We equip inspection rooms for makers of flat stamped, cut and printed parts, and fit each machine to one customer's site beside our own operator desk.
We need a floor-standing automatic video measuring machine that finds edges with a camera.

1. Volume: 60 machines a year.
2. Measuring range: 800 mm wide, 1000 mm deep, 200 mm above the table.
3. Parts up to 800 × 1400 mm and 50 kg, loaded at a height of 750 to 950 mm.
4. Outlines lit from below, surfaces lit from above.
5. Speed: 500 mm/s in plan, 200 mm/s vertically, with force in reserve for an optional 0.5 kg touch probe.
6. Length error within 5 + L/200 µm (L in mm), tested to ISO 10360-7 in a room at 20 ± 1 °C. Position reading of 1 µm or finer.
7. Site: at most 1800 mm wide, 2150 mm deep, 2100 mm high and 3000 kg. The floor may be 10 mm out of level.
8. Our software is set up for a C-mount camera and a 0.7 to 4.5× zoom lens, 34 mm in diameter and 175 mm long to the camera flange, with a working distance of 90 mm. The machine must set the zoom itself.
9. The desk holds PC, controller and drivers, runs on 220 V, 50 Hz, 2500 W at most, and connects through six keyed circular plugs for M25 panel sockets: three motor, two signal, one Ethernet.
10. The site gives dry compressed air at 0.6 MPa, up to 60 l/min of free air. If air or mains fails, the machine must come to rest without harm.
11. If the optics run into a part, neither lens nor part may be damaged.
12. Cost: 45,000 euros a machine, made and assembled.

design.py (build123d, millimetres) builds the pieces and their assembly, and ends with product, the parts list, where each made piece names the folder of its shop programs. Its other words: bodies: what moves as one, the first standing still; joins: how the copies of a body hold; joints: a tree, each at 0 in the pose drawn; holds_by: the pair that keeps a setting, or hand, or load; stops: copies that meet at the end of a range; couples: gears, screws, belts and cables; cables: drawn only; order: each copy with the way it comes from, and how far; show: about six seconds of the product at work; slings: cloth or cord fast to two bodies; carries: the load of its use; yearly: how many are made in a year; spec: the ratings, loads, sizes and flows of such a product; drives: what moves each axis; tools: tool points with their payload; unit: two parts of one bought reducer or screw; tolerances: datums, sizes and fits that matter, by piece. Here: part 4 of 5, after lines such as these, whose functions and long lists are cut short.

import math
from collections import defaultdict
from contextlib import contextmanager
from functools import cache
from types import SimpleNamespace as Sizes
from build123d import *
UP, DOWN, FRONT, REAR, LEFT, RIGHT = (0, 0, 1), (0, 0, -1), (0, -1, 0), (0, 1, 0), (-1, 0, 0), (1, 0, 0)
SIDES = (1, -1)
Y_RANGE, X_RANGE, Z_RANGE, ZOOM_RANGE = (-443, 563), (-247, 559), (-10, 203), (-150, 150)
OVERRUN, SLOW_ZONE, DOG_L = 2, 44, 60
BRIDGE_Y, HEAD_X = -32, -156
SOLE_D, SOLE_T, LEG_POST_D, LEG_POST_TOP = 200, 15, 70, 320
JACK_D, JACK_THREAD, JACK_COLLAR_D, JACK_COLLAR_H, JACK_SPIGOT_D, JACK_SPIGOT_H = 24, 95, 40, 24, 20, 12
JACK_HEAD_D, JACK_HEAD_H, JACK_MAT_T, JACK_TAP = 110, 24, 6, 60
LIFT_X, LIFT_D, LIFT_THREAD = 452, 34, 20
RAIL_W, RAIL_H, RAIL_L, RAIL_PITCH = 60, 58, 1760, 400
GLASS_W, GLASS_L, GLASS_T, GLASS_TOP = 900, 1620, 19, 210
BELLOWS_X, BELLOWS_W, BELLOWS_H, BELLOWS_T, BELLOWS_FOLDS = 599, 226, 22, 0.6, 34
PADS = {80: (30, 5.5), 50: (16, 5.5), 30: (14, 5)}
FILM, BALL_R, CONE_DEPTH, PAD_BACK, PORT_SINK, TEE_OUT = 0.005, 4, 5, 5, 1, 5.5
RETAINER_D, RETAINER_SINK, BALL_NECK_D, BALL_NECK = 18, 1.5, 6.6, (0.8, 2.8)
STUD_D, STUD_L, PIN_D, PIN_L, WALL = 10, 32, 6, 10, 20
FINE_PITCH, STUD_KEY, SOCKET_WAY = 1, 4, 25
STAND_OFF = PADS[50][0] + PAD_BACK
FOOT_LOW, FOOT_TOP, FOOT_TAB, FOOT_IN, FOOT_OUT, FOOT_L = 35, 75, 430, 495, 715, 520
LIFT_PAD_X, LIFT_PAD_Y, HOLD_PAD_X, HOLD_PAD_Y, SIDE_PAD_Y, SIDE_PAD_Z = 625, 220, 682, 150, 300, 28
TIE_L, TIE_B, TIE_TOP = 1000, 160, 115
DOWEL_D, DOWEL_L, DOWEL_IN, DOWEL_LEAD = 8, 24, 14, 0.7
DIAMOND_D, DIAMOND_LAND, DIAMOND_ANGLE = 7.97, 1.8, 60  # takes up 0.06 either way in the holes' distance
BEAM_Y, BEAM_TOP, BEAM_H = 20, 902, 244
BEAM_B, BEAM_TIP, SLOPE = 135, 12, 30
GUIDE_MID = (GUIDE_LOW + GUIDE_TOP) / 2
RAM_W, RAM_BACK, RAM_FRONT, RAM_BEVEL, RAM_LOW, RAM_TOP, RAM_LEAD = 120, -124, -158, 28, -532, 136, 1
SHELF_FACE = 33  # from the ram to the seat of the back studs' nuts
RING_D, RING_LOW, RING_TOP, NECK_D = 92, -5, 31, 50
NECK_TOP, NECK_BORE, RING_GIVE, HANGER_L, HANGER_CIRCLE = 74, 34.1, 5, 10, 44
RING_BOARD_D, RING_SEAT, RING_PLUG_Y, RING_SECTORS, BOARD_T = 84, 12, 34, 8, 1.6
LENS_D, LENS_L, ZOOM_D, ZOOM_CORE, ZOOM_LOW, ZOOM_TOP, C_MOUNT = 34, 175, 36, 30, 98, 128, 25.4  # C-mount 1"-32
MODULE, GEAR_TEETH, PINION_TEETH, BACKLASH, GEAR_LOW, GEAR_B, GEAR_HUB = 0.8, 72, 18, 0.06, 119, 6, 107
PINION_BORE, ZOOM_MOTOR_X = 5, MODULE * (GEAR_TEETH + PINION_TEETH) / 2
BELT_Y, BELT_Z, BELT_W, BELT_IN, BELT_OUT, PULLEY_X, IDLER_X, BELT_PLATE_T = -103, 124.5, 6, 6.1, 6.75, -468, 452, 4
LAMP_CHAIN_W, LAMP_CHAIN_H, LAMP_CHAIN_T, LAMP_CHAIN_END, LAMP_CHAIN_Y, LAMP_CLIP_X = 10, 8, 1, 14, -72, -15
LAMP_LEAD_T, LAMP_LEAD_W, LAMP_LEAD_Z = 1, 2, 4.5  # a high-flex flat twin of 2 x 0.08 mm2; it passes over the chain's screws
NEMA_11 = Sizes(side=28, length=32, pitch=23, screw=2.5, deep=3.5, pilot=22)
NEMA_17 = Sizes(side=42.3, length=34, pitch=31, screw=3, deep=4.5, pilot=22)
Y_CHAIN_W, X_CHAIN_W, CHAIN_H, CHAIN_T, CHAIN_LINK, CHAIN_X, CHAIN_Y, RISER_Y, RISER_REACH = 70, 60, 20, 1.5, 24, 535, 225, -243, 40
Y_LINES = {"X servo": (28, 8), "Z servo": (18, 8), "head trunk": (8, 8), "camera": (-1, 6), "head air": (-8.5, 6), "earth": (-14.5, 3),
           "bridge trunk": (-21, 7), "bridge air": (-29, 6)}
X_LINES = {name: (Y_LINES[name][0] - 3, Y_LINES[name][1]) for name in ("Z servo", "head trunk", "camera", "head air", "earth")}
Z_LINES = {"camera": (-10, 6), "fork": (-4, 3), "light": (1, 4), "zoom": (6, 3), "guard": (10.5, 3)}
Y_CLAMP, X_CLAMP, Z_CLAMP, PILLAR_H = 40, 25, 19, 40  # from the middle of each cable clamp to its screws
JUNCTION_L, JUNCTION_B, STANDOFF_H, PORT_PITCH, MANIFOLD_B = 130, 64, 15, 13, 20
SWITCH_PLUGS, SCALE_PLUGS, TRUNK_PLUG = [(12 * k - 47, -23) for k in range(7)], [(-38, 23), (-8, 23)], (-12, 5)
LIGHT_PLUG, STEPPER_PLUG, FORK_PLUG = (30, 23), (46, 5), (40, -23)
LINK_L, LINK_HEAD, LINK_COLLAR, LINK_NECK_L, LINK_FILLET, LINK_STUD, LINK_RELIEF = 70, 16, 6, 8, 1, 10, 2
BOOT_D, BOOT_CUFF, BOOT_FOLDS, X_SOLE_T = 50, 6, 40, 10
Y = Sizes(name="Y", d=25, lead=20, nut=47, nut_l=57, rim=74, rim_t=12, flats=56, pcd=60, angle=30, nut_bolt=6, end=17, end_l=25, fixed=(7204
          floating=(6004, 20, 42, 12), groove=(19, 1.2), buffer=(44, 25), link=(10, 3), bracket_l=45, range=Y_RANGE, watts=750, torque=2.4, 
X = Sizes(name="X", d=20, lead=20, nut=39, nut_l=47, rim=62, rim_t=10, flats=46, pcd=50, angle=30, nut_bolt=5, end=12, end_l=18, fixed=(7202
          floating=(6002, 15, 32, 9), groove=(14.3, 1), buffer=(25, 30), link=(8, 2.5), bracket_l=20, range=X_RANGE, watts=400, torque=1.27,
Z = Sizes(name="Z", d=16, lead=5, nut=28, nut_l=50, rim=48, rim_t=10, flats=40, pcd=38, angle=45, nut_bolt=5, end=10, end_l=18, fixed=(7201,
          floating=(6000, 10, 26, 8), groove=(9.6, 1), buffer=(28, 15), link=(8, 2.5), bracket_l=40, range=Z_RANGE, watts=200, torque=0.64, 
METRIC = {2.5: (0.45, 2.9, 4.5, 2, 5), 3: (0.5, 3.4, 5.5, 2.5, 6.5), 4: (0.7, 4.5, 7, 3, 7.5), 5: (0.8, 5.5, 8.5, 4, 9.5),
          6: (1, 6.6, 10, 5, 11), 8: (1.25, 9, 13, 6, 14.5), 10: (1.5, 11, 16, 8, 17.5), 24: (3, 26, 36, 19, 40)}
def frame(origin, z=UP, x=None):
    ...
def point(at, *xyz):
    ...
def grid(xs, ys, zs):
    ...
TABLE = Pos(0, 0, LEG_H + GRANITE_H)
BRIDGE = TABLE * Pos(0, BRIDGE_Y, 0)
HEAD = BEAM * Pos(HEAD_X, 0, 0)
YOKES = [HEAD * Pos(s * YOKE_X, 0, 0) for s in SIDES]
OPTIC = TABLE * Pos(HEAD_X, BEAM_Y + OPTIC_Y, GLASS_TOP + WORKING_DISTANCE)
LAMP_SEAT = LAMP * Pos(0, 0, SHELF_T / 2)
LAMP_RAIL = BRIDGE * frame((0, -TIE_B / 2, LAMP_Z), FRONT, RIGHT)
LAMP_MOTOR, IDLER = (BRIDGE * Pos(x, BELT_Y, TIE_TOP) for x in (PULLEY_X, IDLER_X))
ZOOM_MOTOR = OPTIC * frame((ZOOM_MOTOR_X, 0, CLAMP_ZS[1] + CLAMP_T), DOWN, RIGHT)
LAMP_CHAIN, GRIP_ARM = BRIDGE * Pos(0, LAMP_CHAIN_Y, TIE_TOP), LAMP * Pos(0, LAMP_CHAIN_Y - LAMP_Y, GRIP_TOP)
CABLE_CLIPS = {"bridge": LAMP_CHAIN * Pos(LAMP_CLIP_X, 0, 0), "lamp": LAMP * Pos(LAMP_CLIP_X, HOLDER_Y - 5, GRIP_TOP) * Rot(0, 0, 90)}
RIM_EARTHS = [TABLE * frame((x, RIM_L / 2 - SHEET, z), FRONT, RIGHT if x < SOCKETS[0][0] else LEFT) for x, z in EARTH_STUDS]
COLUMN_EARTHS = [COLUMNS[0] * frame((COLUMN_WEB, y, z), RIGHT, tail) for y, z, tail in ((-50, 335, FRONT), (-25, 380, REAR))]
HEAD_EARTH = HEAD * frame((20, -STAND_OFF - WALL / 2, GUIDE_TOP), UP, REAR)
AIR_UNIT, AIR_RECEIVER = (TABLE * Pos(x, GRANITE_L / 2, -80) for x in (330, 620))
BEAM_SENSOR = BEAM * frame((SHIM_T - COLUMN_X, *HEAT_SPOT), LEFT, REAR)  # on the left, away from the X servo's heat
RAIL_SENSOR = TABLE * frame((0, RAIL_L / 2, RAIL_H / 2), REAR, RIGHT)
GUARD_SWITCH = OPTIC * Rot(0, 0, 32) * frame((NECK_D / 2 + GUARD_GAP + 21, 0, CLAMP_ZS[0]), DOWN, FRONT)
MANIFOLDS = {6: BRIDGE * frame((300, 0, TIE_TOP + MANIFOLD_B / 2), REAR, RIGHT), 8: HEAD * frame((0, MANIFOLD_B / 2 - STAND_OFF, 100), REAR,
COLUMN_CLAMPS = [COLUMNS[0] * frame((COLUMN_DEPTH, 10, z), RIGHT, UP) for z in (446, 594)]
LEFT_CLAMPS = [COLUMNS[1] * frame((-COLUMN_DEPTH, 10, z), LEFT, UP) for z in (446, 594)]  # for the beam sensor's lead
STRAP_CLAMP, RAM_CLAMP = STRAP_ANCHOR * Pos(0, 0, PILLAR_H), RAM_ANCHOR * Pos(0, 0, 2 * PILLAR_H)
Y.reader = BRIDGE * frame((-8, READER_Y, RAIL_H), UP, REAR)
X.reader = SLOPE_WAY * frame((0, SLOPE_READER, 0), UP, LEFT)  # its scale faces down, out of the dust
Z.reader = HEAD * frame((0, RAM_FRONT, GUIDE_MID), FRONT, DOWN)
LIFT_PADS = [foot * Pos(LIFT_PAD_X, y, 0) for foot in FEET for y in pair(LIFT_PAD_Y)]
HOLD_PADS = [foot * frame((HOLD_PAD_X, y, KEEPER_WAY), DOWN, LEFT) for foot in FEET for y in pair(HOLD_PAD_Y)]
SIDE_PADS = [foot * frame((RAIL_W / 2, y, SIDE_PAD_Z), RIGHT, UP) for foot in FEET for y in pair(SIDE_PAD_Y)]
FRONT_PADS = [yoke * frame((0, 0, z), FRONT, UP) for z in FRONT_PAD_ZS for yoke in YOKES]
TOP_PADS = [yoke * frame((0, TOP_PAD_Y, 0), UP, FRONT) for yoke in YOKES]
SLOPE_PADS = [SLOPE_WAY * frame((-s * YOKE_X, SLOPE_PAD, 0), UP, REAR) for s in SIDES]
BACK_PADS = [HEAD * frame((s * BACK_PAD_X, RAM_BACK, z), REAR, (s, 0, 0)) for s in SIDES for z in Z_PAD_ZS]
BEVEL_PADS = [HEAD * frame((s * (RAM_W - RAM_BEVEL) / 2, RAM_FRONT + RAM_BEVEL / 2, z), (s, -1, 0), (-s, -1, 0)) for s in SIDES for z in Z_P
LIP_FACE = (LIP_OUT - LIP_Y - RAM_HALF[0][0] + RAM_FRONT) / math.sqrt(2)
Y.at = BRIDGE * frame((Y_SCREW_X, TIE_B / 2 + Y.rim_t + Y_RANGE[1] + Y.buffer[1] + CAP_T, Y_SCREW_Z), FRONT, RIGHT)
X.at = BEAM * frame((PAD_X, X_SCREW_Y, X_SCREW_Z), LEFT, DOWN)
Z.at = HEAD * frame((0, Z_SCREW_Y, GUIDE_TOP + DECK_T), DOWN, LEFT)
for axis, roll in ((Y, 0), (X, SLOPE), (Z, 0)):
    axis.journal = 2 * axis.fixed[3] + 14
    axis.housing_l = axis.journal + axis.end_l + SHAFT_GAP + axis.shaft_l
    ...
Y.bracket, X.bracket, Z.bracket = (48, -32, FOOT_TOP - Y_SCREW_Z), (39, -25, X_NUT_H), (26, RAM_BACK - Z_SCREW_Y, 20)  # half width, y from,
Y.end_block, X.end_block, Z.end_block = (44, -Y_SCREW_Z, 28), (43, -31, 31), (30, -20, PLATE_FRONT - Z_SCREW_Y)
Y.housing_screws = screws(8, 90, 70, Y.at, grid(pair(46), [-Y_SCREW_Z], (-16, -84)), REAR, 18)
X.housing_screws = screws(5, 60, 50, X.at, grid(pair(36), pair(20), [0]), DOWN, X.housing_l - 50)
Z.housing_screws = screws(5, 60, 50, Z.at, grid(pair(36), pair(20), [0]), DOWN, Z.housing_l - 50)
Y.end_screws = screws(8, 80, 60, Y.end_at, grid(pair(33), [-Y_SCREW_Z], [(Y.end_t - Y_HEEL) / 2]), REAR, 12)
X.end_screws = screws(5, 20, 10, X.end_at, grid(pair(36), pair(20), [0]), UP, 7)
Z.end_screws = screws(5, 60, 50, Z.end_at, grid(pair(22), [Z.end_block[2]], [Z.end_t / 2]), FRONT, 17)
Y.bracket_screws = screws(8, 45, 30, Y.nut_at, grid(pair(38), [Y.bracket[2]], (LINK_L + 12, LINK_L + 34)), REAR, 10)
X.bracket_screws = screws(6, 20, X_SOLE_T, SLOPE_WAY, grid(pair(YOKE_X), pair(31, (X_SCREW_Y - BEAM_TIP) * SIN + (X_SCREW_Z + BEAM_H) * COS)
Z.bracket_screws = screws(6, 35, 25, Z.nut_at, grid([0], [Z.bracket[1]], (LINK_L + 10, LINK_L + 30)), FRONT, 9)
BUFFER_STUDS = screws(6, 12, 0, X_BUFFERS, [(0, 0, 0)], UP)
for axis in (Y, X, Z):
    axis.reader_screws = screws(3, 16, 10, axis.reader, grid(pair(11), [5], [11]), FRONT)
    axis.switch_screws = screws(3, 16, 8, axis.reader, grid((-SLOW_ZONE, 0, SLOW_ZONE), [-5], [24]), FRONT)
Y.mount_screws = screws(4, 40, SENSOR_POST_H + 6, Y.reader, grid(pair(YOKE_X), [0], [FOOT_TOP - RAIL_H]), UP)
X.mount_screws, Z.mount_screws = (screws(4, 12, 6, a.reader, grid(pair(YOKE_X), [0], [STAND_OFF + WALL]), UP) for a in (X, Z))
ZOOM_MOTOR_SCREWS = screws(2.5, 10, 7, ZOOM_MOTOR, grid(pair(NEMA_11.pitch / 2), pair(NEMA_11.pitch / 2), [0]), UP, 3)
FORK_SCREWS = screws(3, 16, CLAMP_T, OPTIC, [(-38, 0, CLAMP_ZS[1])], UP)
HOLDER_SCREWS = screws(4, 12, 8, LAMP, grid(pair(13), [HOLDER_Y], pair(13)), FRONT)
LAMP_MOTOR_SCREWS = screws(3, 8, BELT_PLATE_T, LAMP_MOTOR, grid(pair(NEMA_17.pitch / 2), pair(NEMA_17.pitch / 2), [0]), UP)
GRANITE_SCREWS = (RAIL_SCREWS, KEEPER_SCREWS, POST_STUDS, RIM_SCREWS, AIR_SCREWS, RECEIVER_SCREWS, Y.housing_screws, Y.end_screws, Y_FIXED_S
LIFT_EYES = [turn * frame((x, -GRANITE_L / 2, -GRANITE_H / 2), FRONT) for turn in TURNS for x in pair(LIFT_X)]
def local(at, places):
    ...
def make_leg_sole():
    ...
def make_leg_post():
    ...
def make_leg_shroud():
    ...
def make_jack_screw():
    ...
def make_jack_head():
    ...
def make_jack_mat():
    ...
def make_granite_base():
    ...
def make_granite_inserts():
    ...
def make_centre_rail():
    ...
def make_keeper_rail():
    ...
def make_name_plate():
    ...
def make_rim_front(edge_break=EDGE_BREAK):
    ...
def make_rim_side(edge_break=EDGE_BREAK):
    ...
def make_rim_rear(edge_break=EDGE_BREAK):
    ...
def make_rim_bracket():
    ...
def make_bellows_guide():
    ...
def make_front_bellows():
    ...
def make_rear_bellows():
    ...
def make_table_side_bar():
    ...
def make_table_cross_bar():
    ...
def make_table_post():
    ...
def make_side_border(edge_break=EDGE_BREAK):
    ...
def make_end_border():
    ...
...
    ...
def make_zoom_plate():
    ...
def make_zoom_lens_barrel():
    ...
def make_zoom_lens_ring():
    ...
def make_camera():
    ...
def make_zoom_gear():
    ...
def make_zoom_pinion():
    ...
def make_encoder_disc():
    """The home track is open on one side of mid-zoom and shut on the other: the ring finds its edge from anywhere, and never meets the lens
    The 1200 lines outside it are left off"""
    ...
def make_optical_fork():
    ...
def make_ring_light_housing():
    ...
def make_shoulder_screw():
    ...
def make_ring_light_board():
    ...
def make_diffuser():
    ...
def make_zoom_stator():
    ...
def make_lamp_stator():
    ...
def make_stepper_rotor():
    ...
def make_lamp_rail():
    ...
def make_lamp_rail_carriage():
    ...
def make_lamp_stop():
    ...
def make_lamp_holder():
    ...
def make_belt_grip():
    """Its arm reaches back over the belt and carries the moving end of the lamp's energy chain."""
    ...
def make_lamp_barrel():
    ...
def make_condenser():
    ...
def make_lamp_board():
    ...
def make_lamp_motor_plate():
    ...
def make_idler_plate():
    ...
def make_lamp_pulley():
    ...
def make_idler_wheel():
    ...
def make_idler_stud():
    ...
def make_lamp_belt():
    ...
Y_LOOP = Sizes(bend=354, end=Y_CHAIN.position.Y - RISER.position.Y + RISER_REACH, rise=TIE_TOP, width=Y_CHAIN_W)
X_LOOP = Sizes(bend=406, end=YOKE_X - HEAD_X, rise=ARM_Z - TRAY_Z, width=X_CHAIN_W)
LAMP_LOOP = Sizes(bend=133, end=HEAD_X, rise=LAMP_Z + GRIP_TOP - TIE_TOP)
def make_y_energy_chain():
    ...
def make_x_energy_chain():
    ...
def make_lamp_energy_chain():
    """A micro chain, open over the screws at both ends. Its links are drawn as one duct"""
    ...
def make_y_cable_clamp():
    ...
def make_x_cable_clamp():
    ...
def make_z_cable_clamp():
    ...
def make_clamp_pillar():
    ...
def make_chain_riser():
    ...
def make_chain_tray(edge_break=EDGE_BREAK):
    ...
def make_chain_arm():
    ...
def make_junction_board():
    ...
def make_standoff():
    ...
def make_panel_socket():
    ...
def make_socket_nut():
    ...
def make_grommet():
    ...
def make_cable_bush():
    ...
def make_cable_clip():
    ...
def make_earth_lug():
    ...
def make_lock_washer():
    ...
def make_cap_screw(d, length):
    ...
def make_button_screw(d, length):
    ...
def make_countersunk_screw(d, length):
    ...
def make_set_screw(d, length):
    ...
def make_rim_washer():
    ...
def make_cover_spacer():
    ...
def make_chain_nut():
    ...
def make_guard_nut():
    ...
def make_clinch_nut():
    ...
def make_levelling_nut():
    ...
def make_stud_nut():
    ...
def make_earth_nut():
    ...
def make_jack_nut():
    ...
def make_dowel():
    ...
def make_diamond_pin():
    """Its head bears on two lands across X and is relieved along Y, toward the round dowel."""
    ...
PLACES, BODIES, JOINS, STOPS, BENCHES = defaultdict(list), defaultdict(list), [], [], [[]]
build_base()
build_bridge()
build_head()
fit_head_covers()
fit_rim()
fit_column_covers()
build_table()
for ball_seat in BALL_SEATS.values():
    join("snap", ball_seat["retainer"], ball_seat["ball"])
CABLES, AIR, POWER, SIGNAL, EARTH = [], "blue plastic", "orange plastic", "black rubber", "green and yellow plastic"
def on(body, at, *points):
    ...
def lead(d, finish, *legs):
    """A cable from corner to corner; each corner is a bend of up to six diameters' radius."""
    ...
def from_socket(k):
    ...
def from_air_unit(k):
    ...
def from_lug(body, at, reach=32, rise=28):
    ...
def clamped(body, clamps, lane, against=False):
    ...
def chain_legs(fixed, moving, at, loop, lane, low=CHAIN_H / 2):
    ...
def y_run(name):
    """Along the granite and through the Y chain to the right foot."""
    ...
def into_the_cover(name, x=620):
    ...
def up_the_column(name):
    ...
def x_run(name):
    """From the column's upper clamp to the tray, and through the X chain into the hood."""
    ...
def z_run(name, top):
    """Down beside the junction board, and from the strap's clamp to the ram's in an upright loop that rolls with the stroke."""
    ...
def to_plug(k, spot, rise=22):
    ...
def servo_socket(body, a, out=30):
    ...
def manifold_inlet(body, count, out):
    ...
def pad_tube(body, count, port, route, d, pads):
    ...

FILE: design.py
def lay_mains():
    lead(8, POWER, from_socket(1)[:1], on("base", TABLE, (505, 880, 70), (260, 880, 70), (210, 823, 128)), servo_socket("base", Y, 32))
    lead(8, POWER, from_socket(4), up_the_column("X servo"), on("bridge", TABLE, (600, -18, 626), (668, -18, 677)), servo_socket("bridge", X)[1:])
    lead(8, POWER, from_socket(5), up_the_column("Z servo"), x_run("Z servo"), on("carriage", HEAD, (0, -10, 143)), servo_socket("carriage", Z, 36))
    lead(8, SIGNAL, from_socket(3), up_the_column("head trunk"), x_run("head trunk"),
         on("carriage", HEAD, (60, -20, 160), (75, -246, 160), (75, -246, 15)), to_plug(1, TRUNK_PLUG, 30))
    lead(6, "green plastic", from_socket(2), up_the_column("camera"), x_run("camera"), on("carriage", HEAD, (70, -10, 185)), z_run("camera", 185),
         on("ram", RAM_CLAMP, (28, Z_LINES["camera"][0], CHAIN_H / 2)), on("ram", OPTIC, (0, 0, LENS_L + 94), (0, 0, LENS_L + 66)))
    lead(7, SIGNAL, from_socket(0), y_run("bridge trunk"),
         on("bridge", BRIDGE, (514, -215, 125), (503, -165, 133), (503, -35, 133), (400, -35, 130), (300, -35, 178), (-120, 10, 178)), to_plug(0, TRUNK_PLUG, 46))
    lead(6, AIR, from_air_unit(1), y_run("bridge air"), on("bridge", BRIDGE, (506, -215, 125), (495, -165, 125), (495, 0, 125)), manifold_inlet("bridge", 6, 30)[1:])
    lead(6, AIR, from_air_unit(2), on("base", TABLE, (526.5, 890, 10)), up_the_column("head air"), x_run("head air")[:-1], on("carriage", HEAD, (89, 60, 100)), manifold_inlet("carriage", 8, 31))
    lead(6, AIR, on("base", AIR_UNIT, (130, 38, 0)), on("base", AIR_RECEIVER, (-130, 38, 0)))
    lead(4, SIGNAL, from_air_unit(0), on("base", TABLE, (490, 862, 40)), from_socket(0)[::-1])  # pressure switch
    lead(3, SIGNAL, on("base", RAIL_SENSOR, (0, 0, 4), (0, 0, 22)), on("base", TABLE, (478, 902, 46)), from_socket(0)[::-1])
    lead(3, SIGNAL, on("bridge", BEAM_SENSOR, (0, 0, 4), (0, 0, 88)), on("bridge", TABLE, (-600, -4.5, 700)),
         clamped("bridge", LEFT_CLAMPS[::-1], Y_LINES["earth"][0], against=True), on("bridge", TABLE, (-600, -4.5, 130), (-600, 185, 130), (-505, 185, 130)),
         on("bridge", BRIDGE, (-505, 55, 130), (-290, 55, 130)), to_plug(0, SCALE_PLUGS[0]))
    for k, lug in zip((1, 4, 5), RIM_EARTHS):
        lead(3, EARTH, from_lug("base", lug), from_socket(k)[::-1])
    lead(3, EARTH, from_lug("base", RIM_EARTHS[3]), into_the_cover("earth", 600), from_lug("bridge", COLUMN_EARTHS[0], rise=72)[::-1])
    lead(3, EARTH, from_lug("bridge", COLUMN_EARTHS[1], 49.5, 72), clamped("bridge", COLUMN_CLAMPS, Y_LINES["earth"][0]), x_run("earth"), from_lug("carriage", HEAD_EARTH)[2::-1])


def lay_pad_tubes():
    for s, two in zip(SIDES, (slice(0, 2), slice(2, 4))):
        ports = (5, 4, 3) if s > 0 else (0, 1, 2)
        xs = [point(MANIFOLDS[6] * outlets(6)[k], 0, 0, 0).X for k in ports]
        lift, hold, side = LIFT_PAD_X + 40 + TEE_OUT, HOLD_PAD_X - 25 - TEE_OUT, RAIL_W / 2 + PADS[50][1]
        pad_tube("bridge", 6, ports[0], on("bridge", BRIDGE, (xs[0], 72, 125), (s * 506, 72, 120), (s * 502, 274, 82), (s * 610, 276, 50), (s * lift, 276, PADS[80][1])), 80, LIFT_PADS[two])
        pad_tube("bridge", 6, ports[1], on("bridge", BRIDGE, (xs[1], 77, 125), (s * 498, 77, 120), (s * 496, 218, 82), (s * hold, 218, 90)), 50, HOLD_PADS[two])
        pad_tube("bridge", 6, ports[2], on("bridge", BRIDGE, (xs[2], 85 + 3 * s, 125), (s * side, 85 + 3 * s, 120), *grid([s * side], [SIDE_PAD_Y + 55], (90, SIDE_PAD_Z + 25 + TEE_OUT))), 50, SIDE_PADS[two])
    xs = [port.position.X for port in outlets(8)]
    for port, x, pads in ((2, -88, FRONT_PADS[:2]), (5, 88, FRONT_PADS[2:]), (3, -88, TOP_PADS), (4, 88, SLOPE_PADS)):
        _, y, z = point(HEAD.inverse() * pads[0], 25 + TEE_OUT, 0, PADS[50][1])
        way_down = [(xs[port], 125, 70), (x, 146, 65), (x, 146, -25)] if pads is SLOPE_PADS else [*grid((xs[port], x), [36 + 4 * port], [100]), (x, y, 40)]
        if port == 5:  # passes behind the upper pad
            way_down[2:] = [(x, -18.5, 50), (x, -18.5, -90), (x, y, -140)]
        pad_tube("carriage", 8, port, on("carriage", HEAD, *way_down, (x, y, z)), 50, pads)
    for port, s, pads in ((7, 1, BACK_PADS[:2]), (0, -1, BACK_PADS[2:]), (6, 1, BEVEL_PADS[:2]), (1, -1, BEVEL_PADS[2:])):
        x, y, _ = point(HEAD.inverse() * pads[0], 15 + TEE_OUT, 0, PADS[30][1])
        out, lane = (32, 84) if port in (0, 7) else (40, 89)
        pad_tube("carriage", 8, port, on("carriage", HEAD, (xs[port], out, 100), (s * lane, out, 138), (s * lane, y + 40, 148), (x, y, 148)), 30, pads)


def lay_sensor_leads():
    def tails(a, body):
        """Where the leads of the read head and of the three switches come out beside the mount."""
        starts = [(0, 16, 17), *grid((-SLOW_ZONE, 0, SLOW_ZONE), [-11], [30])]
        return [on(body, a.reader, (x, y, low), *grid([x], [math.copysign(16, y)], (low + 8, 58))) for x, y, low in starts]

    plugs = [SCALE_PLUGS[0], *SWITCH_PLUGS[2::-1]], [SCALE_PLUGS[1], *SWITCH_PLUGS[3:6]]
    for k, (y_tail, x_tail, z_tail) in enumerate(zip(tails(Y, "bridge"), tails(X, "carriage"), tails(Z, "carriage"))):
        lead(3, SIGNAL, y_tail, [("bridge", y_tail[-1][1] + Vector(0, 0, 38 + 4 * k))], to_plug(0, plugs[1][k], 22 + 4 * k))
        x = (-38, -42, -34, -30)[k]
        lead(3, SIGNAL, x_tail, on("carriage", HEAD, (x, 156, -108), (x, 156, 86), (x, 62, 143), (x - 36, -15, 152), (x - 36, -238, 168)), to_plug(1, plugs[0][k], 22 if k else 32))
        s, along = (-1 if k else 1), (0, -SLOW_ZONE, 0, SLOW_ZONE)[k]
        lead(3, SIGNAL, z_tail[:2], on("carriage", Z.reader, (along, s * 20, 49), (along, s * 44, 49), (along, s * 44, 80)), to_plug(1, plugs[1][k]))
    lead(3, SIGNAL, on("bridge", BRIDGE, (-390, -66, 119), (-390, -40, 119), (-250, -30, 153)), to_plug(0, SWITCH_PLUGS[0]))
    lead(3, SIGNAL, on("bridge", LAMP_MOTOR, (-21.2, 0, -26), (-33, 0, -26), (-33, 0, 12), (-30, 70, 12)), on("bridge", BRIDGE, (-400, -25, 127), (-300, -10, 150)), to_plug(0, STEPPER_PLUG, 18))
    lead(LAMP_LEAD_T, SIGNAL, on("lamp", LAMP_SEAT, (-2, 6, BOARD_T), (-3, 0, 10), (-32, 0, 10), (-32, 6, 30)), on("lamp", CABLE_CLIPS["lamp"], *grid((-12, 0), [0], [LAMP_LEAD_Z])),
         on("lamp", GRIP_ARM, *grid((LAMP_CLIP_X, 0), [0], [LAMP_LEAD_Z])), chain_legs("bridge", "lamp", LAMP_CHAIN, LAMP_LOOP, 0, LAMP_LEAD_Z)[::-1],
         on("bridge", CABLE_CLIPS["bridge"], (0, 0, LAMP_LEAD_Z), (-25, 0, LAMP_LEAD_Z), (-45, 20, LAMP_LEAD_Z), (-77, 40, 45)), to_plug(0, LIGHT_PLUG))


def lay_ram_leads():
    for name, plug, *legs in (
            ("light", LIGHT_PLUG, on("ram", OPTIC, (-30, -30, 215), (-42, 22, 170), (-42, 22, 122), (-42, 8, 96), (-42, 8, 73), (-19, 28, 73)),
             on("ring light", OPTIC, (-14, 32, 58), (0, RING_PLUG_Y, 46), (0, RING_PLUG_Y, RING_SEAT))),
            ("zoom", STEPPER_PLUG, on("ram", OPTIC, (ZOOM_MOTOR_X, -34, 168), (ZOOM_MOTOR_X, -14, 168))),
            ("fork", FORK_PLUG, on("ram", OPTIC, (-50, -40, 170), (-54, -28, 112), (-54, 0, 112), (-43, 0, 112))),
            ("guard", SWITCH_PLUGS[6], on("ram", OPTIC, (52, -40, 170), (55, -30, 75)), on("ram", GUARD_SWITCH, (30, 0, 4), (6, 0, 4)))):
        lane, d = Z_LINES[name]
        start, run = to_plug(1, plug)[::-1], z_run(name, GUIDE_MID - plug[0])
        beside = ("carriage", Vector(run[0][1].X, *tuple(start[1][1])[1:]))
        lead(d, SIGNAL, start, [beside], run, on("ram", RAM_CLAMP, (45, lane, CHAIN_H / 2)), *legs)


lay_mains()
lay_pad_tubes()
lay_sensor_leads()
lay_ram_leads()


# ---------------------------------------------------------------- Parts list

WHITE, BLACK, ANODISED, DARK, ZINC = "#e6ebee paint", "#0c0c0e paint", "aluminium", "#1b1e25 anodised", "zinc steel"
BAR_ALLOY, SHEET_ALLOY, STEEL, SHEET_STEEL = "aluminium 6061-T6", "aluminium 5052-H32", "mild steel S235", "steel DC01"
PIECES = {}


def made(material, finish, *names):
    for name in names:
        PIECES[name] = {"folder": name.lower().replace(" ", "_"), "material": material, "finish": finish}


def bought(name, sold_as, material, finish, grams, **more):
    PIECES[name] = {"bought": sold_as, "material": material, "finish": finish, "grams": grams, **more}


def thread(male, d, pitch, z0, z1, places=(Location(),)):
    return [{"male": male, "d": d, "pitch": pitch, "from": list(point(at, 0, 0, z0)), "to": list(point(at, 0, 0, z1))} for at in places]


def tapped(at, p, depth=None):
    return thread(False, p.d, METRIC[p.d][0], 0, -(depth or p.depth), local(at, p.mouths))


made(STEEL, BLACK, "Leg sole", "Leg post", "Table side bar", "Table cross bar", "Bellows guide", "Chain tray")
made(STEEL, ZINC, "Table post", "Jack head", "Chain arm", "Lamp motor plate", "Idler plate", "Switch dog")
made(STEEL, WHITE, "Rim bracket")
made("steel C45", "blackened steel", "Jack screw")

made("alloy steel 42CrMo4", "blackened steel", "Flexure link M5", "Flexure link M6")
made(STEEL, "blackened steel", "Beam shim")
made(SHEET_STEEL, BLACK, "Leg shroud")
made(SHEET_STEEL, WHITE, "Rim front", "Rim side", "Rim rear")
made(SHEET_ALLOY, WHITE, "Side border", "End border", "Right column band", "Left column band", "Outer cheek", "Inner cheek",
     "Head cover", "Head crown", "Head floor", "Hood band", "Hood cheek", "Ram sleeve", "Sleeve floor")
made(SHEET_ALLOY, ANODISED, "Name plate")
made("aluminium A356", "aluminium", "Right column", "Left column")
made(BAR_ALLOY, DARK, "Beam", "Ram", "Lower tie", "Saddle", "Ring light housing", "Lens clamp", "Zoom plate", "Lamp holder", "Lamp barrel", "Belt grip")
made(BAR_ALLOY, ANODISED, "Foot plate", "Carriage plate", "Yoke", "Z housing", "Z deck", "Z strap", "Sensor mount", "Sensor post", "Chain riser",
     "Bridge manifold", "Head manifold", "Glass clip")
made("stainless steel 303", "stainless steel", "Ball stud", "Ball pin")
made("brass C360", "brass", "Zoom gear", "Zoom pinion")
made("acetal (POM)", "black plastic", "Glass rest", "Lamp stop")
made("acrylic", "clear", "Diffuser")  # satin-frosted sheet
made("rubber NR", "black rubber", "Jack mat", "Clip pad")
made("FR4", "green plastic", "Junction board", "Ring light board", "Lamp board")
for name, threads in {
    "Ball stud": thread(True, STUD_D, FINE_PITCH, BALL_NECK[1] + 1, STUD_L),
    "Foot plate": thread(False, STUD_D, FINE_PITCH, FOOT_LOW, FOOT_LOW + WALL, local(BRIDGE, LIFT_PADS[:2]))
    + thread(False, STUD_D, FINE_PITCH, STAND_OFF, STAND_OFF + WALL, local(BRIDGE, HOLD_PADS[:2])),
    "Carriage plate": thread(False, STUD_D, FINE_PITCH, STAND_OFF, STAND_OFF + WALL, local(HEAD, FRONT_PADS[2:])),
    "Saddle": thread(False, STUD_D, FINE_PITCH, STAND_OFF, STAND_OFF + WALL, local(BRIDGE, SIDE_PADS)),
    "Yoke": thread(False, STUD_D, FINE_PITCH, STAND_OFF, STAND_OFF + WALL, local(YOKES[1], [TOP_PADS[1], SLOPE_PADS[1]])),
    "Z housing": thread(False, STUD_D, FINE_PITCH, PADS[30][0] + PAD_BACK, LIP_FACE, local(HEAD, BEVEL_PADS))
    + thread(False, STUD_D, FINE_PITCH, PADS[30][0] + PAD_BACK, SHELF_FACE, local(HEAD, BACK_PADS)),
    **{f"Flexure link M{d}": thread(True, d, METRIC[d][0], LINK_L + LINK_RELIEF, LINK_L + LINK_STUD) for d in (5, 6)},
    "Jack screw": thread(True, JACK_D, 3, -JACK_COLLAR_H - JACK_THREAD, -JACK_COLLAR_H - 8),
    "Leg post": thread(False, JACK_D, 3, LEG_POST_TOP - SOLE_T, LEG_POST_TOP - SOLE_T - JACK_TAP),
}.items():
    PIECES[name]["threads"] = threads

GRANITE, STONE = "lapped granite base 1590 x 1850 x 220, grade 00, with bonded inserts", "#232426 paint"
bought("Granite base", GRANITE, "granite", STONE, 1972000)
bought("Granite inserts", GRANITE, "stainless steel 304", "stainless steel", 2200,
       threads=[t for p in GRANITE_SCREWS for t in tapped(TABLE, p)] + thread(False, LIFT_THREAD, 2.5, 0, -45, LIFT_EYES))
bought("Centre rail", f"lapped granite guide rail 60 x 58 x {RAIL_L}, grade 00", "granite", STONE, 18500)
bought("Keeper rail", "lapped granite keeper rail 135 x 136 x 1520, grade 00", "granite", STONE, 51500)
bought("Table glass", f"float glass 900 x 1620 x {GLASS_T}, edges polished", "glass", "#a9d0c8 gloss", 69200)
bought("Front bellows", f"folded way cover {BELLOWS_W} wide, coated fabric with a stiffener in each fold, 1200 open, front", "fabric", "#0a0b0d fabric", 280)
bought("Rear bellows", f"folded way cover {BELLOWS_W} wide, coated fabric with a stiffener in each fold, 1200 open, rear", "fabric", "#0a0b0d fabric", 280)
for side in ("Right", "Left"):
    bought(f"{side} screw boot", f"round folded bellows {BOOT_D} x {X.d + 4}, coated fabric with guide rings, 900 open, 60 shut, {side.lower()}", "fabric", "#0a0b0d fabric", 60)
for name, loop, grams in (("Y", Y_LOOP, 220), ("X", X_LOOP, 170)):
    bought(f"{name} energy chain", f"one-piece energy chain band {loop.width} x {CHAIN_H} with film hinges, radius {round(loop.rise / 2)}", "PA6", "black plastic", grams, flexible=True)
bought("Lamp energy chain", f"micro energy chain {LAMP_CHAIN_W} x {LAMP_CHAIN_H} with end brackets, radius {round(LAMP_LOOP.rise / 2)}", "PA6", "black plastic", 17, flexible=True)
for name, lines, grams in (("Y", Y_LINES, 26), ("X", X_LINES, 17), ("Z", Z_LINES, 15)):
    bought(f"{name} cable clamp", f"strain relief cable clamp, rubber lined, for lines of {', '.join(str(d) for _, d in lines.values())} mm", "PA6", "black plastic", grams)
bought("Slot trim", "rubber edge grommet strip for 2 mm sheet, 190 long", "rubber", "black rubber", 5, flexible=True)
bought("Window trim", "rubber edge grommet strip for 2 mm sheet, 310 long", "rubber", "black rubber", 8, flexible=True)
for d, grams in ((80, 370), (50, 76), (30, 23)):
    unit = f"flat round air bearing {d} mm, lapped porous carbon face, port M5, with ball socket and retainer"
    bought(f"Air pad {d}", unit, "aluminium", DARK, grams, threads=thread(False, 5, 0.8, 0, -6, [pad_port(d)]))
    bought(f"Pad retainer {d}", unit, "acetal (POM)", "white plastic", 0.3, flexible=True)
for a in (Y, X, Z):
    made(BAR_ALLOY, DARK if a is Y else ANODISED, *(f"{a.name} {piece}" for piece in ("drive housing", "bearing cap", "end block", "nut bracket")))
    PIECES[f"{a.name} nut bracket"]["threads"] = tapped(a.nut_at, a.link_studs)
    unit, journal = f"ground ball screw and preloaded nut {a.d} x {a.lead}, grade C3, thread {a.thread_l:g} long", a.fixed[1]
    bought(f"{a.name} ball screw", unit, "bearing steel", "bright steel", round(a.d ** 2 * (a.thread_l + 50) * 0.0056),
           threads=thread(True, journal, 1, -a.journal, 1 - 2 * a.fixed[3]))
    bought(f"{a.name} ball nut", unit, "bearing steel", "grey steel", {25: 660, 20: 380, 16: 210}[a.d])
    unit = f"AC servo motor 220 V {a.watts} W, {a.torque} N m, 3000 rpm, flange {a.flange}, with encoder" + " and 24 V spring brake" * (a is Z)
    bought(f"{a.name} servo stator", unit, "aluminium", "black paint", {750: 2100, 400: 1100, 200: 1300}[a.watts])
    bought(f"{a.name} servo rotor", unit, "steel", "bright steel", 150 if a is Y else 70)
    bought(f"{a.name} coupling", f"double disc coupling with clamping hubs {a.coupling} mm, bores {a.shaft} and {a.end}", "aluminium", "aluminium", 130 if a is Y else 65,
           threads=tapped(a.coupling_at, a.coupling_screws))
    bought(f"{a.name} lock nut", f"self-locking bearing lock nut M{journal}x1", "steel", "blackened steel", {20: 34, 15: 19, 12: 16}[journal], threads=thread(False, journal, 1, 0, -12))
    bought(f"{a.name} circlip", f"shaft circlip DIN 471 {a.floating[1]} x {a.groove[1]}", "spring steel", "blackened steel", a.floating[1] / 14, flexible=True)
    bought(f"Bearing {a.fixed[0]} outer ring", f"angular contact ball bearing {a.fixed[0]}, matched for preload", "bearing steel", "ground steel", round(a.fixed[2] ** 2 / 30))
    PIECES[f"Bearing {a.fixed[0]} inner ring"] = PIECES[f"Bearing {a.fixed[0]} outer ring"] | {"grams": journal}
    for ring_name in ("outer", "inner"):
        PIECES[f"Bearing {a.floating[0]} {ring_name} ring"] = {"bought": f"BEARING {a.floating[0]}"}
    bought(f"{a.name} scale tape", f"self-adhesive steel scale tape, 20 um pitch, {a.range[1] - a.range[0] + 50} long", "steel", "brass", round((a.range[1] - a.range[0] + 50) * 0.017))
for a in (Y, Z):
    bought(f"{a.name} buffer", f"polyurethane ring buffer {a.buffer[0]} x {a.d + 2} x {a.buffer[1]}", "TPU", "#c8962d plastic", a.buffer[1])
bought("X buffer", f"polyurethane buffer {X.buffer[0]} x {X.buffer[1]} with an M6 stud", "TPU", "#c8962d plastic", 22, threads=thread(True, 6, 1, 0, -BUFFER_STUDS.length))
bought("Read head", "open linear encoder read head 5 V, 0.5 um, with index", "zinc", "grey plastic", 15, threads=tapped(X.reader, X.reader_screws))
bought("Proximity switch", "flat inductive proximity switch 24 V, NPN, normally closed, senses 4 mm at its end", "PBT", "#d8721c plastic", 5)
bought("Lamp home switch", "flat inductive proximity switch 24 V, NPN, normally closed, senses 4 mm through its face", "PBT", "#d8721c plastic", 5)
bought("Temperature sensor", "flat digital temperature sensor 5 V, one data wire, good to 0.1 K, 10 x 8 x 4, self-adhesive", "aluminium", "aluminium", 1)
bought("Air elbow", "miniature pneumatic banjo elbow M5, 4 mm tube, 10 bar", "brass", "nickel", 4, threads=thread(True, 5, 0.8, 0, -4))
bought("Air tee", "miniature pneumatic banjo tee M5, 4 mm tube, 10 bar", "brass", "nickel", 4, threads=thread(True, 5, 0.8, 0, -4))
bought("Tube fitting 4", "push-in pneumatic fitting M5, 4 mm tube, straight, 10 bar", "brass", "nickel", 7.7, threads=thread(True, 5, 0.8, 0, -4))
bought("Tube fitting 6", "push-in pneumatic fitting M8, 6 mm tube, straight, 10 bar", "brass", "nickel", 8, threads=thread(True, 8, 1.25, 0, -7))
bought("Air unit", "air filter regulator 0.01 um, 0.5 MPa, 300 l/min, with gauge, 24 V pressure switch and check valve", "aluminium", "grey paint", 650)
bought("Air receiver", "air receiver 0.75 l, 16 bar, on a wall plate", "stainless steel 304", "stainless steel", 900)
# Each socket has a key coding of its own; their inserts (three servo, two of 50 poles, one Ethernet) are drawn alike
bought("Panel socket", "keyed circular panel socket, M25 shell, 250 V 15 A", "zinc", "nickel", 55, threads=thread(True, 25, 1.5, 0, -14))
bought("Standoff", "hexagon standoff M3 x 15, male and female", "brass", "nickel", 3, threads=thread(True, 3, 0.5, 0, -6) + thread(False, 3, 0.5, STANDOFF_H, STANDOFF_H - 8))
bought("Clamp pillar", "hexagon standoff M4 x 40, male and female", "brass", "nickel", 14.4,
       threads=thread(True, 4, 0.7, 0, -8) + thread(False, 4, 0.7, PILLAR_H, PILLAR_H - 8))
bought("Shoulder screw", "shoulder screw 4 x 10, M3, 12.9", "steel", "blackened steel", 2.1, threads=thread(True, 3, 0.5, -1.5, -7))
bought("Diamond pin", f"diamond locating pin, hardened and ground, shank {DOWEL_D} s6 x {DOWEL_IN}, head {DIAMOND_D} x {DOWEL_L - DOWEL_IN}", "steel", "ground steel", 8)
bought("Socket nut", "lock nut M25x1.5", "brass", "nickel", 9, threads=thread(False, 25, 1.5, 0, 4))
bought("Grommet", "rubber grommet for an 11 mm hole, bore 6.5", "rubber", "black rubber", 1, flexible=True)
bought("Cable bush", "rubber cable grommet sleeve for a 7 mm hole, bore 4.5", "rubber", "black rubber", 0.3, flexible=True)
bought("Cable clip", f"self-adhesive cable clip for a flat cable {LAMP_LEAD_W} x {LAMP_LEAD_T}", "PA6", "white plastic", 0.3)
bought("Rim washer", "heavy washer DIN 7349, 8.4 x 21 x 4", "steel", ZINC, 9.1)
bought("Cover spacer", "shim washer DIN 988, 6 x 12 x 0.5", "stainless steel 304", "stainless steel", 0.3)
bought("Earth lug", "crimp ring lug for M5, 1.5 to 2.5 mm2", "copper", "tin", 1.3)
bought("Lock washer", "toothed lock washer DIN 6797 A 5.3", "spring steel", ZINC, 0.2)
bought("Camera", "industrial colour CCD camera, 1/3 inch, GigE with PoE, 3 W, C-mount", "aluminium", "#27344a paint", 90, threads=thread(False, C_MOUNT, 0.794, 0, 6))
unit = "zoom lens 0.7 to 4.5 x, working distance 90, C-mount"
bought("Zoom lens barrel", unit, "aluminium", DARK, 330, threads=thread(True, C_MOUNT, 0.794, LENS_L, LENS_L + 4))
bought("Zoom lens ring", unit, "aluminium", DARK, 25)
unit = "optical encoder kit 5 V: fork with two channels and a home channel, etched disc of 1200 lines with a home track"
bought("Optical fork", unit, "PC", "black plastic", 5, threads=tapped(OPTIC, FORK_SCREWS))
bought("Encoder disc", unit, "stainless steel 304", "stainless steel", 3.4)
unit = "stepper motor NEMA 11, 28 x 32, D shaft 5 x 24, 0.67 A, 0.06 N m"
bought("Zoom stator", unit, "steel", "black paint", 105, threads=tapped(ZOOM_MOTOR, ZOOM_MOTOR_SCREWS, NEMA_11.deep))
bought("Zoom rotor", unit, "steel", "bright steel", 5)
unit = "stepper motor NEMA 17, 42 x 34, D shaft 5 x 24, 1.3 A, 0.26 N m"
bought("Lamp stator", unit, "steel", "black paint", 220, threads=tapped(LAMP_MOTOR, LAMP_MOTOR_SCREWS, NEMA_17.deep))
bought("Lamp rotor", unit, "steel", "bright steel", 5)
unit = "profile rail and carriage 15, standard, 880 long, 11.4 kN"
bought("Lamp rail", unit, "bearing steel", "ground steel", 1280)
bought("Lamp rail carriage", unit, "bearing steel", "ground steel", 180, threads=tapped(LAMP_RAIL * Pos(HEAD_X, 0, 0), HOLDER_SCREWS, 5))
bought("Lamp pulley", "toothed belt pulley 2 mm pitch, 20 teeth, bore 5, one set screw", "aluminium 6061", "aluminium", 6, threads=thread(False, 3, 0.5, 2.5, 8, [frame((0, 0, 8), REAR)]))
unit = "idler pulley GT2, 20 teeth, ball bearing on an M5 stud"
bought("Idler wheel", unit, "aluminium", "aluminium", 4)
bought("Idler stud", unit, "steel", ZINC, 4, threads=thread(True, 5, 0.8, -5.5, -10))
bought("Lamp belt", "timing belt round-tooth 2 mm, 6 wide, endless, 1880 long", "rubber", "black rubber", 14, flexible=True)
bought("Condenser", "singlet lens 25 mm, plano-convex, f 50 mm, glass", "glass", "clear glass", 4.1)
PIECES |= {"Stud nut": {"bought": "ISO4035 M10x1"}, "Jack nut": {"bought": "ISO4035 M24", "finish": "blackened steel"}, "Dowel": {"bought": "ISO2338 8x24"},
           "Earth nut": {"bought": "ISO4032 M5"}, "Levelling nut": {"bought": "ISO4035 M8"}, "Chain nut": {"bought": "ISO10511 M4"}, "Clinch nut": {"bought": "CLINCH M4"},
           "Guard nut": {"bought": "ISO10511 M3"}}
for kind, standard in (("Cap", "ISO4762"), ("Button", "ISO7380"), ("Countersunk", "ISO10642"), ("Set", "ISO4026")):
    PIECES |= {name: {"bought": f"{standard} {name.split()[-1]}"} for name in PLACES if name.startswith(f"{kind} screw")}


def joint(name, kind, on, moves, at, axis, span=None):
    return {"name": name, "type": kind, "on": on, "moves": moves, "at": list(at.position), "axis": list(axis)} | ({"range": list(span)} if span else {})


def servo_drive(a, speed):
    thrust = math.floor(2000 * math.pi * 0.9 * a.torque / a.lead)
    return {"joint": a.name, "by": [f"{a.name} servo stator-1", f"{a.name} servo rotor-1"], "rated": thrust, "peak": 3 * thrust, "speed": speed, "brake": a is Z}


if __name__ == "__main__":
    def placed(piece, shape):
        return [at * shape for at in PLACES[piece]]

    assembly = Compound(children=[
        *placed("Leg sole", make_leg_sole()),  # Leg sole
        *placed("Leg post", make_leg_post()),  # Leg post
        *placed("Leg shroud", make_leg_shroud()),  # Leg shroud
        *placed("Jack screw", make_jack_screw()),  # Jack screw
        *placed("Jack nut", make_jack_nut()),  # Jack nut
        *placed("Jack head", make_jack_head()),  # Jack head
        *placed("Jack mat", make_jack_mat()),  # Jack mat
        *placed("Granite base", make_granite_base()),  # Granite base
        *placed("Granite inserts", make_granite_inserts()),  # Granite inserts
        *placed("Name plate", make_name_plate()),  # Name plate
        *placed("Centre rail", make_centre_rail()),  # Centre rail
        *placed("Y scale tape", make_scale_tape(Y)),  # Y scale tape
        *placed("Switch dog", make_switch_dog()),  # Switch dog
        *placed("Temperature sensor", make_temperature_sensor()),  # Temperature sensor
        *placed("Y drive housing", make_y_drive_housing()),  # Y drive housing
        *placed("Bearing 7204 outer ring", make_outer_ring(Y.fixed)),  # Bearing 7204 outer ring
        *placed("Bearing 7204 inner ring", make_inner_ring(Y.fixed)),  # Bearing 7204 inner ring
        *placed("Y bearing cap", make_y_bearing_cap()),  # Y bearing cap
        *placed("Y buffer", make_buffer(Y)),  # Y buffer
        *placed("Y ball screw", make_ball_screw(Y)),  # Y ball screw
        *placed("Y ball nut", make_ball_nut(Y)),  # Y ball nut
        *placed("Y lock nut", make_lock_nut(Y)),  # Y lock nut
        *placed("Y coupling", make_coupling(Y)),  # Y coupling
        *placed("Y servo stator", make_servo_stator(Y)),  # Y servo stator
        *placed("Y servo rotor", make_servo_rotor(Y)),  # Y servo rotor
        *placed("Y nut bracket", make_y_nut_bracket()),  # Y nut bracket
        *placed("Flexure link M6", make_flexure_link_m6()),  # Flexure link M6
        *placed("Y end block", make_y_end_block()),  # Y end block
        *placed("Bearing 6004 outer ring", make_outer_ring(Y.floating)),  # Bearing 6004 outer ring
        *placed("Bearing 6004 inner ring", make_inner_ring(Y.floating)),  # Bearing 6004 inner ring
        *placed("Y circlip", make_circlip(Y)),  # Y circlip
        *placed("Y cable clamp", make_y_cable_clamp()),  # Y cable clamp
        *placed("Air pad 80", make_air_pad_80()),  # Air pad 80
        *placed("Pad retainer 80", make_pad_retainer()),  # Pad retainer 80
        *placed("Air elbow", make_air_elbow()),  # Air elbow
        *placed("Air tee", make_air_tee()),  # Air tee
        *placed("Foot plate", make_foot_plate()),  # Foot plate
        *placed("Ball pin", make_ball_pin()),  # Ball pin
        *placed("Dowel", make_dowel()),  # Dowel
        *placed("Diamond pin", make_diamond_pin()),  # Diamond pin
        *placed("Ball stud", make_ball_stud()),  # Ball stud
        *placed("Stud nut", make_stud_nut()),  # Stud nut
        *placed("Air pad 50", make_air_pad_50()),  # Air pad 50
        *placed("Pad retainer 50", make_pad_retainer()),  # Pad retainer 50
        *placed("Keeper rail", make_keeper_rail()),  # Keeper rail
        *placed("Saddle", make_saddle()),  # Saddle
        *placed("Lower tie", make_lower_tie()),  # Lower tie
        *placed("Lamp rail", make_lamp_rail()),  # Lamp rail
        *placed("Lamp rail carriage", make_lamp_rail_carriage()),  # Lamp rail carriage
        *placed("Lamp home switch", make_lamp_home_switch()),  # Lamp home switch
        *placed("Lamp stop", make_lamp_stop()),  # Lamp stop
        *placed("Lamp motor plate", make_lamp_motor_plate()),  # Lamp motor plate
        *placed("Lamp stator", make_lamp_stator()),  # Lamp stator
        *placed("Lamp rotor", make_stepper_rotor()),  # Lamp rotor
        *placed("Lamp pulley", make_lamp_pulley()),  # Lamp pulley
        *placed("Idler plate", make_idler_plate()),  # Idler plate
        *placed("Idler stud", make_idler_stud()),  # Idler stud
        *placed("Idler wheel", make_idler_wheel()),  # Idler wheel
        *placed("Lamp belt", make_lamp_belt()),  # Lamp belt
        *placed("Lamp holder", make_lamp_holder()),  # Lamp holder
        *placed("Belt grip", make_belt_grip()),  # Belt grip
        *placed("Lamp energy chain", make_lamp_energy_chain()),  # Lamp energy chain
        *placed("Cable clip", make_cable_clip()),  # Cable clip
        *placed("Lamp board", make_lamp_board()),  # Lamp board
        *placed("Lamp barrel", make_lamp_barrel()),  # Lamp barrel
        *placed("Cable bush", make_cable_bush()),  # Cable bush
        *placed("Condenser", make_condenser()),  # Condenser
        *placed("Sensor post", make_sensor_post()),  # Sensor post
        *placed("Sensor mount", make_sensor_mount()),  # Sensor mount
        *placed("Read head", make_read_head()),  # Read head
        *placed("Proximity switch", make_proximity_switch()),  # Proximity switch
        *placed("Bridge manifold", make_bridge_manifold()),  # Bridge manifold
        *placed("Tube fitting 6", make_tube_fitting_6()),  # Tube fitting 6
        *placed("Tube fitting 4", make_tube_fitting_4()),  # Tube fitting 4
        *placed("Standoff", make_standoff()),  # Standoff
        *placed("Junction board", make_junction_board()),  # Junction board
        *placed("Chain riser", make_chain_riser()),  # Chain riser
        *placed("Y energy chain", make_y_energy_chain()),  # Y energy chain
        *placed("Right column", make_right_column()),  # Right column
        *placed("Left column", make_left_column()),  # Left column
        *placed("Inner cheek", make_inner_cheek()),  # Inner cheek
        *placed("Beam", make_beam()),  # Beam
        *placed("Beam shim", make_beam_shim()),  # Beam shim
        *placed("X scale tape", make_scale_tape(X)),  # X scale tape
        *placed("Z housing", make_z_housing()),  # Z housing
        *placed("Air pad 30", make_air_pad_30()),  # Air pad 30
        *placed("Pad retainer 30", make_pad_retainer()),  # Pad retainer 30
        *placed("Carriage plate", make_carriage_plate()),  # Carriage plate
        *placed("Z deck", make_z_deck()),  # Z deck
        *placed("Z drive housing", make_z_drive_housing()),  # Z drive housing
        *placed("Bearing 7201 outer ring", make_outer_ring(Z.fixed)),  # Bearing 7201 outer ring
        *placed("Bearing 7201 inner ring", make_inner_ring(Z.fixed)),  # Bearing 7201 inner ring
        *placed("Z bearing cap", make_z_bearing_cap()),  # Z bearing cap
        *placed("Z buffer", make_buffer(Z)),  # Z buffer
        *placed("Z ball screw", make_ball_screw(Z)),  # Z ball screw
        *placed("Z ball nut", make_ball_nut(Z)),  # Z ball nut
        *placed("Z lock nut", make_lock_nut(Z)),  # Z lock nut
        *placed("Z coupling", make_coupling(Z)),  # Z coupling
        *placed("Z servo stator", make_servo_stator(Z)),  # Z servo stator
        *placed("Z servo rotor", make_servo_rotor(Z)),  # Z servo rotor
        *placed("Z nut bracket", make_z_nut_bracket()),  # Z nut bracket
        *placed("Flexure link M5", make_flexure_link_m5()),  # Flexure link M5
        *placed("Z end block", make_z_end_block()),  # Z end block
        *placed("Bearing 6000 outer ring", make_outer_ring(Z.floating)),  # Bearing 6000 outer ring
        *placed("Bearing 6000 inner ring", make_inner_ring(Z.floating)),  # Bearing 6000 inner ring
        *placed("Z circlip", make_circlip(Z)),  # Z circlip
        *placed("Ram", make_ram()),  # Ram
        *placed("Z scale tape", make_scale_tape(Z)),  # Z scale tape
        *placed("Zoom lens barrel", make_zoom_lens_barrel()),  # Zoom lens barrel
        *placed("Zoom lens ring", make_zoom_lens_ring()),  # Zoom lens ring
        *placed("Zoom gear", make_zoom_gear()),  # Zoom gear
        *placed("Encoder disc", make_encoder_disc()),  # Encoder disc
        *placed("Zoom plate", make_zoom_plate()),  # Zoom plate
        *placed("Zoom stator", make_zoom_stator()),  # Zoom stator
        *placed("Zoom rotor", make_stepper_rotor()),  # Zoom rotor
        *placed("Zoom pinion", make_zoom_pinion()),  # Zoom pinion
        *placed("Optical fork", make_optical_fork()),  # Optical fork
        *placed("Lens clamp", make_lens_clamp()),  # Lens clamp
        *placed("Camera", make_camera()),  # Camera
        *placed("Ring light housing", make_ring_light_housing()),  # Ring light housing
        *placed("Ring light board", make_ring_light_board()),  # Ring light board
        *placed("Diffuser", make_diffuser()),  # Diffuser
        *placed("Shoulder screw", make_shoulder_screw()),  # Shoulder screw
        *placed("Z strap", make_z_strap()),  # Z strap
        *placed("Head manifold", make_head_manifold()),  # Head manifold
        *placed("Clamp pillar", make_clamp_pillar()),  # Clamp pillar
        *placed("Z cable clamp", make_z_cable_clamp()),  # Z cable clamp
        *placed("Yoke", make_yoke()),  # Yoke
        *placed("Chain arm", make_chain_arm()),  # Chain arm
        *placed("X drive housing", make_x_drive_housing()),  # X drive housing
        *placed("Bearing 7202 outer ring", make_outer_ring(X.fixed)),  # Bearing 7202 outer ring
        *placed("Bearing 7202 inner ring", make_inner_ring(X.fixed)),  # Bearing 7202 inner ring
        *placed("X bearing cap", make_x_bearing_cap()),  # X bearing cap
        *placed("X buffer", make_x_buffer()),  # X buffer
        *placed("X ball screw", make_ball_screw(X)),  # X ball screw
        *placed("X ball nut", make_ball_nut(X)),  # X ball nut
        *placed("X lock nut", make_lock_nut(X)),  # X lock nut
        *placed("X coupling", make_coupling(X)),  # X coupling
        *placed("X servo stator", make_servo_stator(X)),  # X servo stator
        *placed("X servo rotor", make_servo_rotor(X)),  # X servo rotor
        *placed("X nut bracket", make_x_nut_bracket()),  # X nut bracket
        *placed("Right screw boot", make_right_screw_boot()),  # Right screw boot
        *placed("Left screw boot", make_left_screw_boot()),  # Left screw boot
        *placed("X end block", make_x_end_block()),  # X end block
        *placed("Bearing 6002 outer ring", make_outer_ring(X.floating)),  # Bearing 6002 outer ring
        *placed("Bearing 6002 inner ring", make_inner_ring(X.floating)),  # Bearing 6002 inner ring
        *placed("X circlip", make_circlip(X)),  # X circlip
        *placed("Ram sleeve", make_ram_sleeve()),  # Ram sleeve
        *placed("Sleeve floor", make_sleeve_floor()),  # Sleeve floor
        *placed("Hood band", make_hood_band()),  # Hood band
        *placed("Hood cheek", make_hood_cheek()),  # Hood cheek
        *placed("Window trim", make_window_trim()),  # Window trim
        *placed("Clinch nut", make_clinch_nut()),  # Clinch nut
        *placed("Cover spacer", make_cover_spacer()),  # Cover spacer
        *placed("Head cover", make_head_cover()),  # Head cover
        *placed("Head crown", make_head_crown()),  # Head crown
        *placed("Head floor", make_head_floor()),  # Head floor
        *placed("Right column band", make_right_column_band()),  # Right column band
        *placed("Outer cheek", make_outer_cheek()),  # Outer cheek
        *placed("Slot trim", make_slot_trim()),  # Slot trim
        *placed("Left column band", make_left_column_band()),  # Left column band
        *placed("Chain tray", make_chain_tray()),  # Chain tray
        *placed("X energy chain", make_x_energy_chain()),  # X energy chain
        *placed("X cable clamp", make_x_cable_clamp()),  # X cable clamp
        *placed("Chain nut", make_chain_nut()),  # Chain nut
        *placed("Rim front", make_rim_front()),  # Rim front
        *placed("Rim side", make_rim_side()),  # Rim side
        *placed("Rim rear", make_rim_rear()),  # Rim rear
        *placed("Rim bracket", make_rim_bracket()),  # Rim bracket
        *placed("Bellows guide", make_bellows_guide()),  # Bellows guide
        *placed("Panel socket", make_panel_socket()),  # Panel socket
        *placed("Socket nut", make_socket_nut()),  # Socket nut
        *placed("Grommet", make_grommet()),  # Grommet
        *placed("Lock washer", make_lock_washer()),  # Lock washer
        *placed("Earth lug", make_earth_lug()),  # Earth lug
        *placed("Earth nut", make_earth_nut()),  # Earth nut
        *placed("Rim washer", make_rim_washer()),  # Rim washer
        *placed("Table post", make_table_post()),  # Table post
        *placed("Table side bar", make_table_side_bar()),  # Table side bar
        *placed("Table cross bar", make_table_cross_bar()),  # Table cross bar
        *placed("Levelling nut", make_levelling_nut()),  # Levelling nut
        *placed("Air unit", make_air_unit()),  # Air unit
        *placed("Air receiver", make_air_receiver()),  # Air receiver
        *placed("Side border", make_side_border()),  # Side border
        *placed("End border", make_end_border()),  # End border
        *placed("Glass rest", make_glass_rest()),  # Glass rest
        *placed("Table glass", make_table_glass()),  # Table glass
        *placed("Glass clip", make_glass_clip()),  # Glass clip
        *placed("Clip pad", make_clip_pad()),  # Clip pad
        *placed("Front bellows", make_front_bellows()),  # Front bellows
        *placed("Rear bellows", make_rear_bellows()),  # Rear bellows
        *placed("Guard nut", make_guard_nut()),  # Guard nut
        *placed("Button screw M3x25", make_button_screw(3, 25)),  # Button screw M3x25
        *placed("Button screw M4x10", make_button_screw(4, 10)),  # Button screw M4x10
        *placed("Button screw M4x12", make_button_screw(4, 12)),  # Button screw M4x12
        *placed("Button screw M5x10", make_button_screw(5, 10)),  # Button screw M5x10
        *placed("Cap screw M2.5x6", make_cap_screw(2.5, 6)),  # Cap screw M2.5x6
        *placed("Cap screw M2.5x10", make_cap_screw(2.5, 10)),  # Cap screw M2.5x10
        *placed("Cap screw M3x8", make_cap_screw(3, 8)),  # Cap screw M3x8
        *placed("Cap screw M3x10", make_cap_screw(3, 10)),  # Cap screw M3x10
        *placed("Cap screw M3x16", make_cap_screw(3, 16)),  # Cap screw M3x16
        *placed("Cap screw M4x12", make_cap_screw(4, 12)),  # Cap screw M4x12
        *placed("Cap screw M4x16", make_cap_screw(4, 16)),  # Cap screw M4x16
        *placed("Cap screw M4x20", make_cap_screw(4, 20)),  # Cap screw M4x20
        *placed("Cap screw M4x25", make_cap_screw(4, 25)),  # Cap screw M4x25
        *placed("Cap screw M4x30", make_cap_screw(4, 30)),  # Cap screw M4x30
        *placed("Cap screw M4x40", make_cap_screw(4, 40)),  # Cap screw M4x40
        *placed("Cap screw M5x12", make_cap_screw(5, 12)),  # Cap screw M5x12
        *placed("Cap screw M5x16", make_cap_screw(5, 16)),  # Cap screw M5x16
        *placed("Cap screw M5x20", make_cap_screw(5, 20)),  # Cap screw M5x20
        *placed("Cap screw M5x35", make_cap_screw(5, 35)),  # Cap screw M5x35
        *placed("Cap screw M5x60", make_cap_screw(5, 60)),  # Cap screw M5x60
        *placed("Cap screw M6x16", make_cap_screw(6, 16)),  # Cap screw M6x16
        *placed("Cap screw M6x20", make_cap_screw(6, 20)),  # Cap screw M6x20
        *placed("Cap screw M6x25", make_cap_screw(6, 25)),  # Cap screw M6x25
        *placed("Cap screw M6x35", make_cap_screw(6, 35)),  # Cap screw M6x35
        *placed("Cap screw M8x20", make_cap_screw(8, 20)),  # Cap screw M8x20
        *placed("Cap screw M8x45", make_cap_screw(8, 45)),  # Cap screw M8x45
        *placed("Cap screw M8x80", make_cap_screw(8, 80)),  # Cap screw M8x80
        *placed("Cap screw M8x90", make_cap_screw(8, 90)),  # Cap screw M8x90
        *placed("Cap screw M10x40", make_cap_screw(10, 40)),  # Cap screw M10x40
        *placed("Cap screw M10x50", make_cap_screw(10, 50)),  # Cap screw M10x50
        *placed("Cap screw M10x70", make_cap_screw(10, 70)),  # Cap screw M10x70
        *placed("Cap screw M10x150", make_cap_screw(10, 150)),  # Cap screw M10x150
        *placed("Countersunk screw M10x60", make_countersunk_screw(10, 60)),  # Countersunk screw M10x60
        *placed("Set screw M3x4", make_set_screw(3, 4)),  # Set screw M3x4

        *placed("Set screw M3x5", make_set_screw(3, 5)),  # Set screw M3x5
        *placed("Set screw M8x8", make_set_screw(8, 8)),  # Set screw M8x8
        *placed("Set screw M8x50", make_set_screw(8, 50)),  # Set screw M8x50
        *placed("Set screw M10x40", make_set_screw(10, 40)),  # Set screw M10x40
    ])

product = {
    "name": "Automatic video measuring machine, moving bridge, 800 x 1000 x 200",
    "yearly": 60,
    "pieces": PIECES,
    "bodies": BODIES,
    "joins": JOINS,
    "joints": [
        joint("Y", "slide", "base", "bridge", BRIDGE * Pos(0, 0, SIDE_PAD_Z), REAR, Y_RANGE),
        joint("X", "slide", "bridge", "carriage", HEAD * Pos(0, BEAM_B / 3, -BEAM_H / 3), RIGHT, X_RANGE),
        joint("Z", "slide", "carriage", "ram", HEAD * Pos(0, (RAM_BACK + RAM_FRONT) / 2, GUIDE_MID), UP, Z_RANGE),
        joint("zoom", "hinge", "ram", "zoom ring", OPTIC * Pos(0, 0, GEAR_LOW), UP, ZOOM_RANGE),
        joint("lamp", "slide", "bridge", "lamp", LAMP_RAIL * Pos(HEAD_X, 0, 10), RIGHT, X_RANGE),  # the controller keeps it under the lens
        joint("ring light", "slide", "ram", "ring light", OPTIC * Pos(0, 0, RING_TOP), UP, (0, RING_GIVE)) | {"holds_by": "load"},
        joint("Y screw", "hinge", "base", "Y screw", Y.at, REAR),
        joint("X screw", "hinge", "bridge", "X screw", X.at, RIGHT),
        joint("Z screw", "hinge", "carriage", "Z screw", Z.at, UP),
        joint("zoom pinion", "hinge", "ram", "zoom pinion", ZOOM_MOTOR, UP),
        joint("lamp pulley", "hinge", "bridge", "lamp pulley", LAMP_MOTOR, UP),
        joint("idler", "hinge", "bridge", "idler", IDLER * Pos(0, 0, BELT_Z - TIE_TOP), UP),
    ],
    "stops": STOPS,
    "tolerances": {"together": [["Right column", "Beam"], ["Left column", "Beam"]]},
    "couples": [
        *({"follows": f"{a.name} screw", "drive": a.name, "ratio": -360 / a.lead, "between": [f"{a.name} ball screw-1", f"{a.name} ball nut-1"], "unit": True} for a in (Y, X, Z)),
        {"follows": "zoom pinion", "drive": "zoom", "ratio": -GEAR_TEETH / PINION_TEETH, "between": ["Zoom pinion-1", "Zoom gear-1"]},
        # The grip is a clamp on the belt's front run, 40 mm a turn; the belt is drawn at rest on the bridge
        {"follows": "lamp pulley", "drive": "lamp", "ratio": 9, "between": ["Lamp pulley-1", "Belt grip-1"], "belt": "Lamp belt-1"},
        {"follows": "idler", "drive": "lamp pulley", "between": ["Idler wheel-1", "Lamp pulley-1"], "belt": "Lamp belt-1"},
    ],
    "slings": [*([f"{end} bellows-{k}", "base", "bridge"] for end in ("Front", "Rear") for k in (1, 2)),
               ["Y energy chain-1", "base", "bridge"], *([f"{piece}-1", "bridge", "carriage"] for piece in ("X energy chain", "Right screw boot", "Left screw boot")),
               ["Lamp energy chain-1", "bridge", "lamp"]],
    "drives": [
        servo_drive(Y, 500), servo_drive(X, 500), servo_drive(Z, 200),
        {"joint": "zoom", "by": ["Zoom stator-1", "Zoom rotor-1"], "rated": 0.1, "peak": 0.2, "speed": 120},
        {"joint": "lamp", "by": ["Lamp stator-1", "Lamp rotor-1"], "rated": 13, "peak": 26, "speed": 500},
    ],
    "tools": [{"on": "Zoom lens barrel-1", "at": list(OPTIC.position), "payload_kg": 0.5}],  # an optional touch probe
